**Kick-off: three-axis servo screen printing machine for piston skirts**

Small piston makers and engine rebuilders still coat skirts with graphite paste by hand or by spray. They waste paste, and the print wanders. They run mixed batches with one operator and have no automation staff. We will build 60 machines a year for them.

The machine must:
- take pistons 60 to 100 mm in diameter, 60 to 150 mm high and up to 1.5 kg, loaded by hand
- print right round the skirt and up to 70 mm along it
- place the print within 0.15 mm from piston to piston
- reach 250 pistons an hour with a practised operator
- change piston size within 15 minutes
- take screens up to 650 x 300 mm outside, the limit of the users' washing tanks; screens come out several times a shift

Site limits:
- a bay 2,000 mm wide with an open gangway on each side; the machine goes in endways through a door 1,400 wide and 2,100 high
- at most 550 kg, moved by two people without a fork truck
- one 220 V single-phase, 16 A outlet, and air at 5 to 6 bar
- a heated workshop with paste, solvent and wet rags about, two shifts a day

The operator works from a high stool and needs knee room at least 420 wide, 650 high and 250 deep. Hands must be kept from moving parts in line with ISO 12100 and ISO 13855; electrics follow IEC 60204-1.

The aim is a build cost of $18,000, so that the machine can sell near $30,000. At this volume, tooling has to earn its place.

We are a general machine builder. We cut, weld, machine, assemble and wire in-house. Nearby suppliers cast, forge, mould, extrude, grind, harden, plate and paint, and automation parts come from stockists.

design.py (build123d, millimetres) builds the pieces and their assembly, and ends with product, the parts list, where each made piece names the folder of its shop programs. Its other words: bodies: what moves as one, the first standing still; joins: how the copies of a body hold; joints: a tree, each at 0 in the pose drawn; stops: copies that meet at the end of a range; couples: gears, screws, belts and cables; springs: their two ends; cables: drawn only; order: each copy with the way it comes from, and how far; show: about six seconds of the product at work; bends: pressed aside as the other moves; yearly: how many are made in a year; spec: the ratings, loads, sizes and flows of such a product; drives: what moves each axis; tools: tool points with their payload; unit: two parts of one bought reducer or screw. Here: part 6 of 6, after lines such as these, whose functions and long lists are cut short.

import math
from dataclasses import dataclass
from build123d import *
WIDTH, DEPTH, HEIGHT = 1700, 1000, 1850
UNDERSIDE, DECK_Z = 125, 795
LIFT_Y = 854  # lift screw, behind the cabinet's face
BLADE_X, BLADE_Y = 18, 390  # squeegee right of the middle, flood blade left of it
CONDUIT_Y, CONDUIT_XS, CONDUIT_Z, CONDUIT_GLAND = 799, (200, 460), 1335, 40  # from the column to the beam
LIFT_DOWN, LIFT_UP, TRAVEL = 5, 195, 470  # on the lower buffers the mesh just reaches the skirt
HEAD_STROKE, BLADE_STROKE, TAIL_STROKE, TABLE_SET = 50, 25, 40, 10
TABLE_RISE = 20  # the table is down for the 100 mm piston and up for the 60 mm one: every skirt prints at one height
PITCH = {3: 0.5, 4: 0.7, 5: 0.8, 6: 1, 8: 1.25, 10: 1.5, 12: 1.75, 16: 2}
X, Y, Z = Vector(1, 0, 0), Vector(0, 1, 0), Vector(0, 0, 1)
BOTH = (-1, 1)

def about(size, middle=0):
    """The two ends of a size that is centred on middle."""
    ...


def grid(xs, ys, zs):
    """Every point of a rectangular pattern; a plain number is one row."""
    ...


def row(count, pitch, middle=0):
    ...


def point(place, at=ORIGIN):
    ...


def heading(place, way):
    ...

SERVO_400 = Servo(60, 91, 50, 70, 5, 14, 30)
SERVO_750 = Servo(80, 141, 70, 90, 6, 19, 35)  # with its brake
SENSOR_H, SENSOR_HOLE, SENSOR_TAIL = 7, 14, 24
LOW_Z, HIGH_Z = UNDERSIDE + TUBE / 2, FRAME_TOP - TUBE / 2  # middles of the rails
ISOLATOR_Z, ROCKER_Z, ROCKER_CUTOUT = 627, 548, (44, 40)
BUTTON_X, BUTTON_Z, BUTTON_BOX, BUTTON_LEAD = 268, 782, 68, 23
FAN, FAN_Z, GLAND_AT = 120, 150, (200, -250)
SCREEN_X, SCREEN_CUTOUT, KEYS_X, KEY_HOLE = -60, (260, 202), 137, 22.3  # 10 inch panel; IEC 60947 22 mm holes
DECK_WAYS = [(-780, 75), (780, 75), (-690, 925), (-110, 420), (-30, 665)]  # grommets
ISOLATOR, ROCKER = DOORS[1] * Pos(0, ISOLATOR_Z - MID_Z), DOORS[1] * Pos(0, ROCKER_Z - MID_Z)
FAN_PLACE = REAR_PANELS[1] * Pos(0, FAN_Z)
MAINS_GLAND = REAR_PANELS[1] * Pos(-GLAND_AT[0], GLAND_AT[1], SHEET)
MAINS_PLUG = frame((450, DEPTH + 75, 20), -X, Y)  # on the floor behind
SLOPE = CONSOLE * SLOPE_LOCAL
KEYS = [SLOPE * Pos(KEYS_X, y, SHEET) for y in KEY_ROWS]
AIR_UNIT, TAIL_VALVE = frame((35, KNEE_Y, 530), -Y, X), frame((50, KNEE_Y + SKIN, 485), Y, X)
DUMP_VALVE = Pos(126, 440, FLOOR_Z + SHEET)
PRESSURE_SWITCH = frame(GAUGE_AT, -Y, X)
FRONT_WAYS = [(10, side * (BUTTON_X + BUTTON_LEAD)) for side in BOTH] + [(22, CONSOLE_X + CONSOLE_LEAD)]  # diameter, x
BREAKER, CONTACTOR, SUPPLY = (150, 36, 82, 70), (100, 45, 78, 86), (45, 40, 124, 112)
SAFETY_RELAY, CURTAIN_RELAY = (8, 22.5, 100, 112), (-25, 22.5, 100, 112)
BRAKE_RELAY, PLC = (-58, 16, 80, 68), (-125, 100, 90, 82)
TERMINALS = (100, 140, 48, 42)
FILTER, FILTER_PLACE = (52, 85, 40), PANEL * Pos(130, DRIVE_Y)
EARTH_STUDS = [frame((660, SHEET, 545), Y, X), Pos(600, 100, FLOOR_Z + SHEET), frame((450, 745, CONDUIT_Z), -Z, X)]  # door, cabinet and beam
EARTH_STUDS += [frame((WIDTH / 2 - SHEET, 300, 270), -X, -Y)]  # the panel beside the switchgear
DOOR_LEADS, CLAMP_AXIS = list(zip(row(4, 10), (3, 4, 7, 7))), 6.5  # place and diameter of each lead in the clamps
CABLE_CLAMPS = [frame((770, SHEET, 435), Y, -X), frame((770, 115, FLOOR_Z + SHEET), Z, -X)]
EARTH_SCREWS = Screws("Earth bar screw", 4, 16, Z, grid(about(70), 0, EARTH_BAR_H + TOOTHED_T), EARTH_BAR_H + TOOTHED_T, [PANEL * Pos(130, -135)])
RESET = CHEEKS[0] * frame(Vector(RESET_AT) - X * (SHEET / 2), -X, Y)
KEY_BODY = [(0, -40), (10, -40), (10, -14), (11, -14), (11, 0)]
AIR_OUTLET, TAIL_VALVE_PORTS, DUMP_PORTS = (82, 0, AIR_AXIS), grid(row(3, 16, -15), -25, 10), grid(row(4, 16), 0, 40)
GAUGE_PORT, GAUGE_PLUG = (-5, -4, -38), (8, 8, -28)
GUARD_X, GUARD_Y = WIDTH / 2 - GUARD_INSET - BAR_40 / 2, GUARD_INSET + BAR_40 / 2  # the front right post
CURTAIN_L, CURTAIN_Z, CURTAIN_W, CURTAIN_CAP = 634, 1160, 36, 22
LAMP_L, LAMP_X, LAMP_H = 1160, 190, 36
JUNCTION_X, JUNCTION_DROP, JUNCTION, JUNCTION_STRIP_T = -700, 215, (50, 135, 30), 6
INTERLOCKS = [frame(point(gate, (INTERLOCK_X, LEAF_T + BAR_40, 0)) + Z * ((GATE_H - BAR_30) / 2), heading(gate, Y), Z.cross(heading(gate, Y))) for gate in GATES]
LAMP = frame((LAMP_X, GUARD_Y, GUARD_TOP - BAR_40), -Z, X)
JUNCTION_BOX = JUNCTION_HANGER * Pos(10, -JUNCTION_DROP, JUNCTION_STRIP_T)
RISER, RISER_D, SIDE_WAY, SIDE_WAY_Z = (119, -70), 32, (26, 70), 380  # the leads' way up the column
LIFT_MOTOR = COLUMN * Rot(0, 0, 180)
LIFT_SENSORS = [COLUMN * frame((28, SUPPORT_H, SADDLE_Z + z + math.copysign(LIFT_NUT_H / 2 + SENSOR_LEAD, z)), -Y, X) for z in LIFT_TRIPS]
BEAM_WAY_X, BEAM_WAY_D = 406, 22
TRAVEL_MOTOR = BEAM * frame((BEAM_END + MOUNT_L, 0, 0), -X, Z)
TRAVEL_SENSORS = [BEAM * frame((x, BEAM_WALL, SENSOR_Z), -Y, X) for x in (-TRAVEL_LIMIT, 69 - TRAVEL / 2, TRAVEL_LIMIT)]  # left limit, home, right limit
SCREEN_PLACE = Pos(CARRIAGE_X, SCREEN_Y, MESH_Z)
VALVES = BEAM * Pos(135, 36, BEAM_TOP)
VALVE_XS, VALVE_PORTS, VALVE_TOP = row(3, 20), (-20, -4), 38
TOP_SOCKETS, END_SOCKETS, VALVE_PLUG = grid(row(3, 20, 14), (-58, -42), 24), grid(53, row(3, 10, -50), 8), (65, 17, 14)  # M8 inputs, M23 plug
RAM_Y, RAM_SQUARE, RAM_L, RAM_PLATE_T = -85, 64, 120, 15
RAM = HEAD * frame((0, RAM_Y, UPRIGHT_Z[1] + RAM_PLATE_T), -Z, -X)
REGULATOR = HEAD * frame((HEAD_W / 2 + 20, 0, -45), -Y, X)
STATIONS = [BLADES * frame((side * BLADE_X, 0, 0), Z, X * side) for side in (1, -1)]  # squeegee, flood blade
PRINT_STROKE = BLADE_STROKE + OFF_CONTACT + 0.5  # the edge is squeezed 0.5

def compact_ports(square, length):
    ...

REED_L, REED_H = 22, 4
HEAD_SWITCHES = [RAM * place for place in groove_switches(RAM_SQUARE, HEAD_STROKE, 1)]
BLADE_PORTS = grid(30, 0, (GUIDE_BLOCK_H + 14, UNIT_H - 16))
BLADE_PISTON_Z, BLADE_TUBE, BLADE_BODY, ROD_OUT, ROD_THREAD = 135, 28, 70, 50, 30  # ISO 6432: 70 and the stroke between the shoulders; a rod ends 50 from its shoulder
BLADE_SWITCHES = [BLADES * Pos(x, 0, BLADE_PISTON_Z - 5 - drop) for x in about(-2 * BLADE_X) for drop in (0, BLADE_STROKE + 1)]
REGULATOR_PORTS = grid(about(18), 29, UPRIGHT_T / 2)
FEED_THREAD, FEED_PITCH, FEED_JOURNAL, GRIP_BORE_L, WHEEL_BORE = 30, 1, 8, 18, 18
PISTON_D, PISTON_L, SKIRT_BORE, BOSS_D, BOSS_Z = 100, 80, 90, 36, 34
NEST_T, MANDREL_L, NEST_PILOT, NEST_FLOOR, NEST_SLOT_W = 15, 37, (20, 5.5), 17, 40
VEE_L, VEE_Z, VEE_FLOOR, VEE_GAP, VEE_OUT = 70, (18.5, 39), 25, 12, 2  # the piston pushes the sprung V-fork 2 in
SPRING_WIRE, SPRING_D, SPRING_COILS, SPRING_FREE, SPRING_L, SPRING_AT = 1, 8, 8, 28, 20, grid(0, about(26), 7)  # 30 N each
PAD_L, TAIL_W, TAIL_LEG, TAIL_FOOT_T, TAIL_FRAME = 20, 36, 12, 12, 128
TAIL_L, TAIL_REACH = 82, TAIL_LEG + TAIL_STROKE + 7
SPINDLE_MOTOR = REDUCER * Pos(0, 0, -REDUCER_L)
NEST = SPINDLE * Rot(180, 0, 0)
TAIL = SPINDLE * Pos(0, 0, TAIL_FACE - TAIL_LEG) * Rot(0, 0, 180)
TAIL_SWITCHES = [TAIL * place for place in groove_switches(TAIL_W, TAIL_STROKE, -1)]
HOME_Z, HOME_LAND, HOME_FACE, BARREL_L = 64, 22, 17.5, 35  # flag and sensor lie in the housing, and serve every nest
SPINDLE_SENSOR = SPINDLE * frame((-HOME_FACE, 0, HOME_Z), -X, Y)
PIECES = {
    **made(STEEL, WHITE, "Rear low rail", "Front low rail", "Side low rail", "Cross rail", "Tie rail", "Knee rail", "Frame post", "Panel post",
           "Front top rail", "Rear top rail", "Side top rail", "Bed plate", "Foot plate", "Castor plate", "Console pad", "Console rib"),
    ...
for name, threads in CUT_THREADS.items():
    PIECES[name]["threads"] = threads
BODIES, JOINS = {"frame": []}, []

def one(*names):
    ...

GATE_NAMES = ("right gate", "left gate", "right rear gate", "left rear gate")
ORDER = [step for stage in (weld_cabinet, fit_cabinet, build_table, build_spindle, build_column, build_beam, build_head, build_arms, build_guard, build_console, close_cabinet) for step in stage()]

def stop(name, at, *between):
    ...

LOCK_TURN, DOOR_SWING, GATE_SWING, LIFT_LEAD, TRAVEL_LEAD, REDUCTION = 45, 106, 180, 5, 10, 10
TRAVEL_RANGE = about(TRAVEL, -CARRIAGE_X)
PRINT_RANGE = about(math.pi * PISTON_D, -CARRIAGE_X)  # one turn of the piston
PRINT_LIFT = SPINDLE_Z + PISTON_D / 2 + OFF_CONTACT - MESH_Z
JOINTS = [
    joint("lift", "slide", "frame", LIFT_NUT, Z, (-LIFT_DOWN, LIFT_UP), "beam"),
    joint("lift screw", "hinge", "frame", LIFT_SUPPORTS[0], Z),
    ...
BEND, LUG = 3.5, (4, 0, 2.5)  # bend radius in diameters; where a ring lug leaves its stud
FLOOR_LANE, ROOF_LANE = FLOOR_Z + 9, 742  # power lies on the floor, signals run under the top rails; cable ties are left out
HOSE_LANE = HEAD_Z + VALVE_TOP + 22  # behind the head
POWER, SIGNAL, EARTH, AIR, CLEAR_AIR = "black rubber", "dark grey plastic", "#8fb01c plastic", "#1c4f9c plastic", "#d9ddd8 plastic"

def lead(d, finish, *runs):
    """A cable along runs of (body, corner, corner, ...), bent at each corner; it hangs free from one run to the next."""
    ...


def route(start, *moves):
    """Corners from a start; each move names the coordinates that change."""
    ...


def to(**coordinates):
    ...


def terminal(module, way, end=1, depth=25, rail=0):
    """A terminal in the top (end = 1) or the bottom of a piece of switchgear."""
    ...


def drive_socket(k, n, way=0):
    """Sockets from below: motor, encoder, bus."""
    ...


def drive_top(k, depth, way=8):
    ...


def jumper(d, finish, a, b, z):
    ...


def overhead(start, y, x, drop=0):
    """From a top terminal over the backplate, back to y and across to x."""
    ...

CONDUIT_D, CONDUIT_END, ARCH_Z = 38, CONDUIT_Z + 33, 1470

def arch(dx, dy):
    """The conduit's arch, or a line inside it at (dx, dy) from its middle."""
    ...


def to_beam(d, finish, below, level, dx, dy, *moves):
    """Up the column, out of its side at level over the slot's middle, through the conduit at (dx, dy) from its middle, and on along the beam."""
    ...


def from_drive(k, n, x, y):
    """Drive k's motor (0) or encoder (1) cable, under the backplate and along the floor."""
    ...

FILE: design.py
def servo_cables():
    cables = []
    for n, d in enumerate((7, 6)):
        plug = point(LIFT_MOTOR, SERVO_750.plug(n))
        floor = from_drive(1, n, plug.X, plug.Y - 60 + 25 * n)
        cables.append(lead(d, POWER, ("frame", *floor, *route(floor[-1], to(z=plug.Z), to(y=plug.Y))[1:])))
        plug = point(TRAVEL_MOTOR, SERVO_400.plug(n))
        cables.append(to_beam(d, POWER, from_drive(2, n, 118, 777 + 14 * n), 15, -6, 12 * n - 6, to(z=plug.Z), to(x=plug.X), to(y=plug.Y)))
        plug, (x, y) = point(SPINDLE_MOTOR, SERVO_400.plug(n)), DECK_WAYS[4]
        floor = from_drive(0, n, x, y - 4 + 8 * n)
        cables.append(lead(d, POWER, ("frame", *floor, (x, y - 4 + 8 * n, DECK_Z + 20)), ("table y", plug - Z * 15, plug)))
    return cables


def sensor_cables():
    tail = lambda sensor: point(sensor, (SENSOR_TAIL, 0, SENSOR_H / 2))
    cables = []
    for k, sensor in enumerate(LIFT_SENSORS):
        y = LIFT_Y + RISER[1] + 4 * k - 4
        inside = route(tail(sensor), to(x=66 + 4 * k), to(z=900), to(x=108, y=y, z=850))
        cables.append(lead(3, SIGNAL, ("frame", *inside, *overhead(terminal(PLC, 9 * k - 9), y, 108)[::-1])))
    for k, (sensor, aside) in enumerate(zip(TRAVEL_SENSORS, (8.5, -8.5, 0))):
        start, socket = tail(sensor), point(VALVES, END_SOCKETS[k])
        past = [to(x=start.X + 6), to(x=start.X + 26, y=start.Y + 1.5, z=start.Z + aside), to(x=370), to(x=394, z=start.Z + aside / 2)] if aside else []
        cables.append(lead(3, SIGNAL, ("beam", *route(start, *past, to(x=BEAM_WAY_X + 2), to(y=764 + 4 * k), to(x=320 - 4 * k), to(z=socket.Z), to(y=socket.Y), to(x=socket.X)))))
    x, y = DECK_WAYS[3]
    home = route(point(SPINDLE_SENSOR, Z * BARREL_L), to(x=x - 10), to(y=y + 50), to(z=985))
    cables.append(lead(3, SIGNAL, ("table y", *home), ("frame", (x, y + 7, DECK_Z + 10), *overhead(terminal(PLC, -18), y + 7, x, 8)[::-1])))
    socket = point(VALVES, VALVE_PLUG)
    return cables + [to_beam(6, POWER, overhead(terminal(PLC, 18), 779, 128, 16), -17, 6, -6, *OVER_BEAM, to(x=230, y=socket.Y, z=socket.Z), to(x=socket.X))]


OVER_BEAM = to(z=1298), to(x=385, y=815), to(z=1365), to(y=715, z=1388), to(x=310, y=705, z=1392)


def switch_cables():
    """The cylinders' reed switches and the pressure switch."""
    sockets, cables = [point(VALVES, p) for p in TOP_SOCKETS], []
    for switch, socket in zip(HEAD_SWITCHES, (sockets[3], sockets[5])):
        cables.append(lead(2.5, SIGNAL, ("beam", *route(point(switch, Z * REED_H), to(y=socket.Y), to(x=socket.X), to(z=socket.Z)))))
    for k, (switch, socket) in enumerate(zip(BLADE_SWITCHES, (sockets[4], sockets[2], sockets[1], sockets[0]))):
        behind_barrels = route(point(switch, Y * (BLADE_TUBE / 2 + 6)), to(y=BLADE_Y + 30 + 4 * (k // 2)), to(x=50 - 5 * (k // 2)), to(y=BLADE_Y + 60))
        cables.append(lead(2.5, SIGNAL, ("head", *behind_barrels), ("beam", *route((socket.X, 610, 1384 - 10 * (k % 2)), to(y=socket.Y), to(z=socket.Z)))))
    x, y = DECK_WAYS[3]
    for k, (side, switch) in enumerate(zip(BOTH, TAIL_SWITCHES)):
        start = point(switch, Z * REED_H)
        on_table = route(start, to(z=start.Z - 16), to(x=x - 16 - 5 * k), to(y=y + 30 + 5 * k), to(z=975))
        cables.append(lead(2.5, SIGNAL, ("table y", *on_table), ("frame", (x - 6 * side, y + 4, DECK_Z + 10), *overhead(terminal(PLC, 27 + 9 * k), y + 4, x - 6 * side, 54 + 4 * k)[::-1])))
    plug = point(PRESSURE_SWITCH, GAUGE_PLUG)
    return cables + [lead(3, SIGNAL, ("frame", *route(plug, to(y=405)), *overhead(terminal(PLC, 45), 405, plug.X, 64)[::-1]))]


def safety_cables():
    ends = [[point(switch, (x, 0, 9)) for x in about(80)] for switch in INTERLOCKS]
    right, left, rear_right, rear_left = [sorted(pair, key=lambda p: p.X + p.Y) for pair in ends]
    top, bottom = (point(JUNCTION_BOX, (0, y, JUNCTION[2] / 2)) for y in about(-JUNCTION[1]))
    curtains = [route((x, GUARD_Y + CURTAIN_W / 2, CURTAIN_Z - (CURTAIN_L - CURTAIN_CAP) / 2), to(y=y), to(z=ROOF_LANE - 32)) for x, y in DECK_WAYS[:2]]
    x, y = DECK_WAYS[2]
    return [
        lead(4, SIGNAL, ("frame", *route(right[1], to(y=rear_right[1].Y), to(x=rear_right[1].X)))),
        lead(4, SIGNAL, ("frame", rear_right[0], rear_left[1])),
        lead(4, SIGNAL, ("frame", *route(rear_left[0], to(x=top.X + 12), to(z=top.Z)))),
        lead(4, SIGNAL, ("frame", *route(left[1], to(y=top.Y), to(x=top.X - 12), to(z=top.Z)))),
        lead(5, "grey plastic", ("frame", *route(bottom, to(z=bottom.Z - 25), to(x=-798, y=948), to(z=845), to(x=x, y=y), to(z=ROOF_LANE - 24)), *overhead(terminal(SAFETY_RELAY, -6), 460, x, 24)[::-1])),
        lead(5, POWER, ("frame", *curtains[0], *overhead(terminal(CURTAIN_RELAY, -6), 440, DECK_WAYS[0][0], 32)[::-1])),
        lead(5, POWER, ("frame", *curtains[1], *route(terminal(CURTAIN_RELAY, 6, depth=72), to(z=ROOF_LANE - 32))[::-1])),
    ]


def console_cables():
    x = FRONT_WAYS[-1][1]
    inward = lambda dx, dz, y, end: [to(x=x + dx, y=-24, z=HIGH_Z + dz), to(y=y), to(x=end.X, y=end.Y), to(z=end.Z)]
    starts = [point(key, (0, 0, KEY_BODY[0][1])) for key in KEYS] + [point(SLOPE, (SCREEN_X + 80, 0, -30))]
    ends = [terminal(PLC, 27, depth=45), terminal(PLC, 36, depth=45), terminal(SAFETY_RELAY, 6, depth=58), terminal(PLC, 9, depth=45)]
    cables = [lead(4, SIGNAL, ("frame", start, *route(start + heading(SLOPE, -Z) * 18, *inward(dx, dz, 130 - 12 * k, end))))
              for k, (start, end, (dx, dz, _)) in enumerate(zip(starts, ends, grid(about(9), about(9), 0)))]
    reset = route(point(RESET, (0, 0, KEY_BODY[0][1])), to(x=x), to(z=HIGH_Z), *inward(0, 0, 80, terminal(SAFETY_RELAY, -6, depth=58))[1:])
    cables.append(lead(3, SIGNAL, ("frame", *reset)))
    for side, (_, x), way in zip(BOTH, FRONT_WAYS, (-27, -36)):
        box = route((side * (BUTTON_X + 7), -35, HIGH_Z), to(x=x), to(y=80), to(y=180, z=ROOF_LANE - 40))
        cables.append(lead(3, SIGNAL, ("frame", *box, *overhead(terminal(PLC, way), 415 - 2 * side, x, 40)[::-1])))
    return cables


def door_lead(k, finish, start, z, end):
    """Through the right door's clamp, down along the hinge to the clamp on the floor, up to z, and on to its terminal."""
    x, d = DOOR_LEADS[k]
    door, floor = (point(clamp, (x, 0, CLAMP_AXIS)) for clamp in CABLE_CLAMPS)
    return lead(d, finish, ("right door", *route(start, to(x=door.X), to(z=520), to(y=door.Y, z=465), to(z=door.Z - 15))),
                ("frame", *route((floor.X, 70, 230), to(z=floor.Z), to(y=160), to(z=z), to(x=end.X, y=end.Y), to(z=end.Z))))


def panel_wiring():
    low = lambda way, end=1: terminal(TERMINALS, way, end, 22, 1)
    gland, mains, earth = point(MAINS_GLAND, (0, 0, 26)), low(55, -1), [point(EARTH_SCREWS.frames[0], (x, -6, 4)) for x in row(5, 11)]
    bond = point(EARTH_STUDS[2], LUG)
    filter_in, filter_out = (point(FILTER_PLACE, (x, FILTER[1] / 2, 22)) for x in (-12, 12))
    return [
        lead(10, POWER, ("frame", *route(point(MAINS_PLUG), to(x=gland.X - 130), to(x=gland.X, z=90), to(z=gland.Z), to(y=930), to(x=mains.X, y=800, z=FLOOR_LANE), to(y=mains.Y), to(z=mains.Z)))),
        door_lead(3, POWER, point(ISOLATOR, (35, 15, -45)), 300, low(58)),
        door_lead(2, POWER, point(ISOLATOR, (35, -15, -45)), 700, terminal(BREAKER, 0)),
        door_lead(1, SIGNAL, point(ROCKER, (ROCKER_CUTOUT[0] / 2, 0, -20)), 310, low(-20)),
        door_lead(0, EARTH, point(EARTH_STUDS[0], LUG), 288, earth[4]),
        lead(3, EARTH, ("frame", *route(point(EARTH_STUDS[1], LUG), to(x=earth[0].X), to(z=295), to(y=earth[0].Y), to(z=earth[0].Z)))),
        lead(3, SIGNAL, ("frame", *route(point(TAIL_VALVE, (48, 0, 13)), to(x=125), to(y=475)), *overhead(terminal(PLC, -45), 475, 125, 48)[::-1])),
        to_beam(3, EARTH, route(earth[1], to(z=300), to(x=545, y=200), to(z=FLOOR_LANE + 7), to(y=784), to(x=119)), 1, 0, 0, to(z=1305), to(x=bond.X + 25, y=bond.Y), to(z=bond.Z), to(x=bond.X)),
        jumper(5, POWER, terminal(BREAKER, 10, -1), filter_in, 520),
        jumper(5, POWER, filter_out, terminal(CONTACTOR, 0, -1, 45), 545),
        lead(5, POWER, ("frame", *route(terminal(CONTACTOR, 0, 1, 50), to(z=700), to(y=95), to(z=545), to(x=drive_top(2, 123, 16).X), to(z=drive_top(2, 123).Z)))),
        *[jumper(5, POWER, drive_top(k + 1, 123, -6), drive_top(k, 123, 16), 540) for k in (0, 1)],
        jumper(4, POWER, terminal(BREAKER, -8, -1, 12), terminal(SUPPLY, 10, -1, 12), 550),
        jumper(3, SIGNAL, terminal(SUPPLY, -10, 1, 70), terminal(SAFETY_RELAY, 0, 1, 72), 706),
        jumper(3, SIGNAL, terminal(SUPPLY, -10, 1, 12), terminal(PLC, 40, 1, 12), 712),
        jumper(3, SIGNAL, terminal(SAFETY_RELAY, 6, -1), terminal(CONTACTOR, -14, -1), 552),
        jumper(3, SIGNAL, terminal(SAFETY_RELAY, 0, -1, 72), terminal(CURTAIN_RELAY, 0, -1, 72), 564),
        jumper(3, SIGNAL, terminal(SAFETY_RELAY, -6, -1, 12), terminal(PLC, 27, -1, 12), 562),
        jumper(3, SIGNAL, terminal(CURTAIN_RELAY, -6, -1, 50), terminal(PLC, 36, -1, 50), 564),
        jumper(3, SIGNAL, terminal(CURTAIN_RELAY, 6, -1, 60), drive_top(2, 60, 16), 550),
        *[jumper(3, SIGNAL, drive_top(k + 1, 60, -6), drive_top(k, 60, 16), 532) for k in (0, 1)],
        jumper(4, POWER, point(FILTER_PLACE, (0, FILTER[1] / 2, 32)), drive_top(2, 32, 16), 534),
        *[jumper(4, POWER, drive_top(k + 1, 32, -6), drive_top(k, 32, 16), 534) for k in (0, 1)],
        lead(3, SIGNAL, ("frame", *route(point(DUMP_VALVE, (-52, 18, 18)), to(y=490)), *overhead(terminal(CURTAIN_RELAY, 6), 490, point(DUMP_VALVE).X - 52, 70)[::-1])),
        lead(3, EARTH, ("frame", *route(point(EARTH_STUDS[3], LUG), to(y=earth[3].Y), to(x=earth[3].X), to(z=earth[3].Z)))),
        jumper(3, SIGNAL, terminal(PLC, 36, -1), terminal(BRAKE_RELAY, 0, -1), 568),
        jumper(3, SIGNAL, terminal(CURTAIN_RELAY, -6, 1, 42), terminal(BRAKE_RELAY, 0, 1, 42), 696),
        jumper(3, SIGNAL, terminal(BRAKE_RELAY, 0, -1, 40), drive_top(1, 85), 555),
        jumper(4, SIGNAL, terminal(PLC, -30, -1, 40), drive_top(0, 85), 555),
        *[lead(4, SIGNAL, ("frame", *route(drive_socket(k, 2, 4), to(y=48), to(x=drive_socket(k + 1, 2, -4).X), to(y=drive_socket(k, 2).Y)))) for k in (0, 1)],
        lead(4, SIGNAL, ("frame", *route(terminal(SUPPLY, 14, -1, 22), to(z=low(0).Z)))),
        lead(3, SIGNAL, ("frame", *route(point(FAN_PLACE, (-40, FAN / 2, -12)), to(z=ROOF_LANE), to(y=terminal(SUPPLY, 0).Y), to(z=terminal(SUPPLY, 0).Z)))),
        lead(4, "grey plastic", ("frame", *route(point(LAMP, (LAMP_L / 2, -8, 24)), to(x=798), to(y=66), to(z=845), to(x=785, y=79, z=815), to(z=320), to(x=low(-30).X, y=low(-30).Y), to(z=low(-30).Z)))),
        jumper(3, EARTH, earth[2], low(45), 298),
    ]

def air_lines():
    ports, gauge = [point(TAIL_VALVE, p) for p in TAIL_VALVE_PORTS], point(PRESSURE_SWITCH, GAUGE_PORT)
    to_tail, to_gauge, to_island, supply = (point(DUMP_VALVE, p) for p in DUMP_PORTS)
    inlet = point(VALVES, (47, -14, 6))
    lines = [
        lead(8, AIR, ("frame", *route(point(AIR_UNIT, AIR_OUTLET), to(x=supply.X), to(y=supply.Y), to(z=supply.Z)))),
        lead(6, AIR, ("frame", *route(to_tail, to(z=560), to(x=ports[1].X), to(y=ports[1].Y), to(z=ports[1].Z)))),
        lead(4, AIR, ("frame", *route(to_gauge, to(z=gauge.Z - 60), to(x=gauge.X, z=gauge.Z - 30), to(z=gauge.Z), to(y=gauge.Y)))),
        to_beam(8, POWER, route(to_island, to(z=525), to(y=600), to(x=127, y=789)), -13, 6, 6,
                to(z=1290), to(x=395, y=832), to(z=1360), to(y=700, z=1379), to(x=310, y=692, z=1383), to(x=230, y=inlet.Y, z=inlet.Z), to(x=inlet.X)),
    ]
    for side, valve, port in zip(BOTH, ports[::2], compact_ports(TAIL_W, TAIL_L)):
        port, (deck_x, deck_y) = point(TAIL, port), DECK_WAYS[3]
        under = route(valve, to(z=640), to(x=-30, y=520 + 4 * side, z=660), to(x=deck_x, y=deck_y - 2 + 3.2 * side, z=720), to(z=822), to(x=deck_x + 10, y=deck_y - 50, z=826 + 3.2 * side))
        lines.append(lead(6, CLEAR_AIR, ("frame", *under), ("table y", *route((port.X - 30, port.Y, port.Z - 70), to(z=port.Z), to(x=port.X)))))
    outlet = lambda n, k: point(VALVES, (VALVE_XS[n], VALVE_PORTS[k], VALVE_TOP))
    for k, port in enumerate(compact_ports(RAM_SQUARE, RAM_L)):
        port = point(RAM, port)
        lines.append(lead(6, AIR, ("beam", *route(outlet(0, k), to(z=HOSE_LANE), to(x=port.X - 22), to(z=port.Z), to(y=port.Y), to(x=port.X)))))
    for lane, (n, k) in zip(row(3, -10), ((0, 0), (1, 0), (1, 1))):
        port = point(STATIONS[n], BLADE_PORTS[k])
        rise = route(outlet(n + 1, k), to(z=HOSE_LANE + 8 * (n + 1)), to(x=-40 - 8 * n), to(z=1585 + lane), to(y=505), to(x=lane + 12), to(z=1535))
        lines.append(lead(6, AIR, ("beam", *rise), ("head", *route((port.X + math.copysign(24, port.X), port.Y + 16 - 8 * k, 1440), to(y=port.Y, z=port.Z), to(x=port.X)))))
    reduced, full = (point(REGULATOR, p) for p in REGULATOR_PORTS)  # the regulator sets the squeegee's force
    port = point(STATIONS[0], BLADE_PORTS[1])
    lines.append(lead(6, AIR, ("beam", *route(outlet(1, 1), to(z=HOSE_LANE + 24), to(x=full.X, y=full.Y), to(z=full.Z)))))
    lines.append(lead(6, AIR, ("beam", *route(reduced, to(z=port.Z + HEAD_STROKE / 2))), ("head", *route((port.X + 32, port.Y + 50, port.Z), to(y=port.Y), to(x=port.X)))))
    return lines


# Supply rails
#   220 V AC 16 A: plug, gland, terminal strip, main switch on the door, C16 breaker, filter, contactor, the three drives (1.5 mm2).
#     The drives' control supply comes from the filter, ahead of the contactor, so encoders and bus stay up through every stop.
#   Earth: terminal strip, earth bar, a stud each on cabinet, door, side panel and beam, and a core in every drive and motor cable.
#   24 V DC 5 A: the supply behind the breaker feeds PLC, safety relays, touchscreen, sensors, valves, brake, fan and lamp (3.8 A in all).
#   Air at 5 bar: air unit in the knee recess, dump valve, and behind it pressure switch, tail valve and the valve island on the beam.
# Loads and inputs
#   Spindle motor and encoder: drive 1, 7 and 6 mm cables through the deck's grommet. 8.4 A peak on 0.75 mm2.
#   Lift motor and encoder: drive 2, 7 and 6 mm cables under the bed. 14.4 A peak; the brake relay's pair runs in the motor cable.
#   Travel motor and encoder: drive 3, 7 and 6 mm cables up the column and through the conduit.
#   Lift and spindle sensors, tail switches and pressure switch: PLC inputs, each by its own lead.
#   Travel sensors, head and blade switches: the valve island's input module, whose 6 mm multicore goes to the PLC.
#   Touchscreen, console keys and the two start buttons: PLC. Fan: 24 V supply. Lamp: by the door's rocker switch.
# Stopping all seven drives
#   Stop button and gate switches (in series, by the junction box): safety relay. It drops the contactor and the curtain relay's supply,
#     and comes back only by the reset button, through the contactor's mirror contact.
#   Light curtain: curtain relay, which leaves the mains on. It opens both STO channels of each drive (the motors brake on their
#     shorted windings), the lift brake's 24 V, the common of the PLC's four valve outputs, and the dump valve.
#     The tailstock goes limp; check valves keep head and blades from falling. Each relay reports to a PLC input.
#   A cycle starts only on both start buttons, with the curtain clear and the air up; the screen comes down only on a clamped piston.
CABLES = [
    {"d": CONDUIT_D, "finish": POWER, "through": [["frame", (CONDUIT_XS[0], CONDUIT_Y, CONDUIT_END), Z], *arch(0, 0), ["beam", (CONDUIT_XS[1], CONDUIT_Y, CONDUIT_END), -Z]]},
    *servo_cables(), *sensor_cables(), *switch_cables(), *safety_cables(), *console_cables(), *panel_wiring(), *air_lines(),
]

product = {
    "name": "Three-axis servo screen printer for piston skirts",
    "yearly": 60,
    "pieces": PIECES,
    "bodies": BODIES,
    "joins": JOINS,
    "joints": JOINTS,
    "stops": [
        stop("lift", -LIFT_DOWN, "Lift nut housing-1", "Buffer-1"), stop("lift", LIFT_UP, "Lift nut housing-1", "Buffer-2"),
        stop("travel", TRAVEL_RANGE[0], "Carriage-1", "Buffer-5"), stop("travel", TRAVEL_RANGE[1], "Carriage-1", "Buffer-6"),
        stop("squeegee", PRINT_STROKE, "Depth nut-1", "Stop plate-1"), stop("flood blade", BLADE_STROKE, "Depth nut-2", "Stop plate-1"),
        stop("nest fork", 0, "Nest fork-1", "Piston-1"), stop("nest fork", VEE_Z[0] - NEST_FLOOR, "Nest fork-1", "Piston nest-1"),
        stop("table z", 0, "Jack nut-1", "Jack wheel-1"), stop("table z", TABLE_RISE, "Jack nut-1", "Jack washer-2"),
        stop("table x", -TABLE_SET, "Slide stop-1", "Rise block-1"), stop("table x", TABLE_SET, "Handle bearing-1", "Rise block-1"),
        stop("table y", -TABLE_SET, "Slide stop-3", "Cross slide-1"), stop("table y", TABLE_SET, "Slide stop-2", "Cross slide-1"),
        stop("left door", 0, "Left door-1", "Door stop-1"), stop("right door", 0, "Right door-1", "Door stop-2"),
        *[stop(name, 0, f"Striker-{k}", f"Interlock-{k}") for k, name in enumerate(GATE_NAMES, 1)],
    ],
    "springs": [{"copy": f"Fork spring-{k}", "from": ["spindle", point(NEST, p)], "to": ["nest fork", point(NEST, Vector(p) + Z * SPRING_L)]} for k, p in enumerate(SPRING_AT, 1)],
    "couples": [
        {"follows": "lift screw", "drive": "lift", "ratio": -360 / LIFT_LEAD, "between": one("Lift ball screw", "Lift ball nut"), "unit": True},
        {"follows": "travel screw", "drive": "travel", "ratio": -360 / TRAVEL_LEAD, "between": one("Travel ball screw", "Travel ball nut"), "unit": True},
        {"follows": "spindle rotor", "drive": "spindle", "ratio": REDUCTION, "between": one("Reducer input", "Reducer output"), "unit": True},
        {"follows": "table z", "drive": "table z screw", "ratio": -PITCH[16] / 360, "between": one("Jack nut", "Jack screw")},
        {"follows": "table x", "drive": "table x screw", "ratio": FEED_PITCH / 360, "between": ["Rise block-1", "Feed screw-1"]},
        {"follows": "table y", "drive": "table y screw", "ratio": FEED_PITCH / 360, "between": ["Cross slide-1", "Feed screw-2"]},
    ],
    # Servos: motor torque through a 90% screw or a 95% reducer. Cylinders: rated at 5 bar, peak at 6.
    "drives": [
        {"joint": "lift", "by": one("Lift motor", "Lift rotor"), "rated": 2700, "peak": 8100, "speed": 200, "brake": True},
        {"joint": "travel", "by": one("Travel motor", "Travel rotor"), "rated": 718, "peak": 2150, "speed": 500},
        {"joint": "spindle", "by": one("Spindle motor", "Spindle rotor"), "rated": 12, "peak": 30, "speed": 1800},
        {"joint": "head", "by": one("Head cylinder", "Head cylinder rod"), "rated": 820, "peak": 985, "speed": 100},
        {"joint": "squeegee", "by": ["Blade cylinder-1", "Blade cylinder rod-1"], "rated": 205, "peak": 245, "speed": 150},
        {"joint": "flood blade", "by": ["Blade cylinder-2", "Blade cylinder rod-2"], "rated": 205, "peak": 245, "speed": 150},
        {"joint": "tailstock", "by": one("Tail cylinder", "Tail cylinder rod"), "rated": 155, "peak": 185, "speed": 150},
    ],
    "tools": [
        {"on": "Clamp channel-1", "at": point(SCREEN_PLACE), "payload_kg": 2},
        {"on": "Piston nest-1", "at": point(NEST, (0, 0, NEST_T + PISTON_L / 2)), "payload_kg": 1.5},
    ],
    "bends": [[f"Slot brush-{k}", f"Saddle lug-{(k + 1) // 2}"] for k in range(1, 5)] + [one("Mesh", "Squeegee")],
    "cables": CABLES,
    "order": ORDER,
    # Print one turn, lift, free the piston, flood on the way back, and come down again.
    "show": [
        {"move": {"travel": PRINT_RANGE[0], "lift": PRINT_LIFT}, "seconds": 0.5},
        {"move": {"squeegee": PRINT_STROKE}, "seconds": 0.3},
        {"move": {"travel": PRINT_RANGE[1], "spindle": 360, "tail pad": 360}, "seconds": 1.5, "steady": True},
        {"move": {"squeegee": 0, "lift": 150}, "seconds": 1.2},
        {"move": {"flood blade": BLADE_STROKE, "tailstock": TAIL_STROKE}, "seconds": 0.5},
        {"move": {"travel": PRINT_RANGE[0], "spindle": 0}, "seconds": 1.1},
        {"move": {"flood blade": 0, "tailstock": 0, "head": 30}, "seconds": 0.5},
        {"move": {"lift": 0, "travel": 0, "head": 0}, "seconds": 1.2},
    ],
    "spec": {
        "size": [WIDTH, None, HEIGHT], "grams": 492000, "volts": 220, "watts": 1700,
        "loads": [{"on": "Squeegee holder-1", "newtons": 245, "way": Z}, {"on": "Piston nest-1", "newtons": 245, "way": -Z}],
    },
}
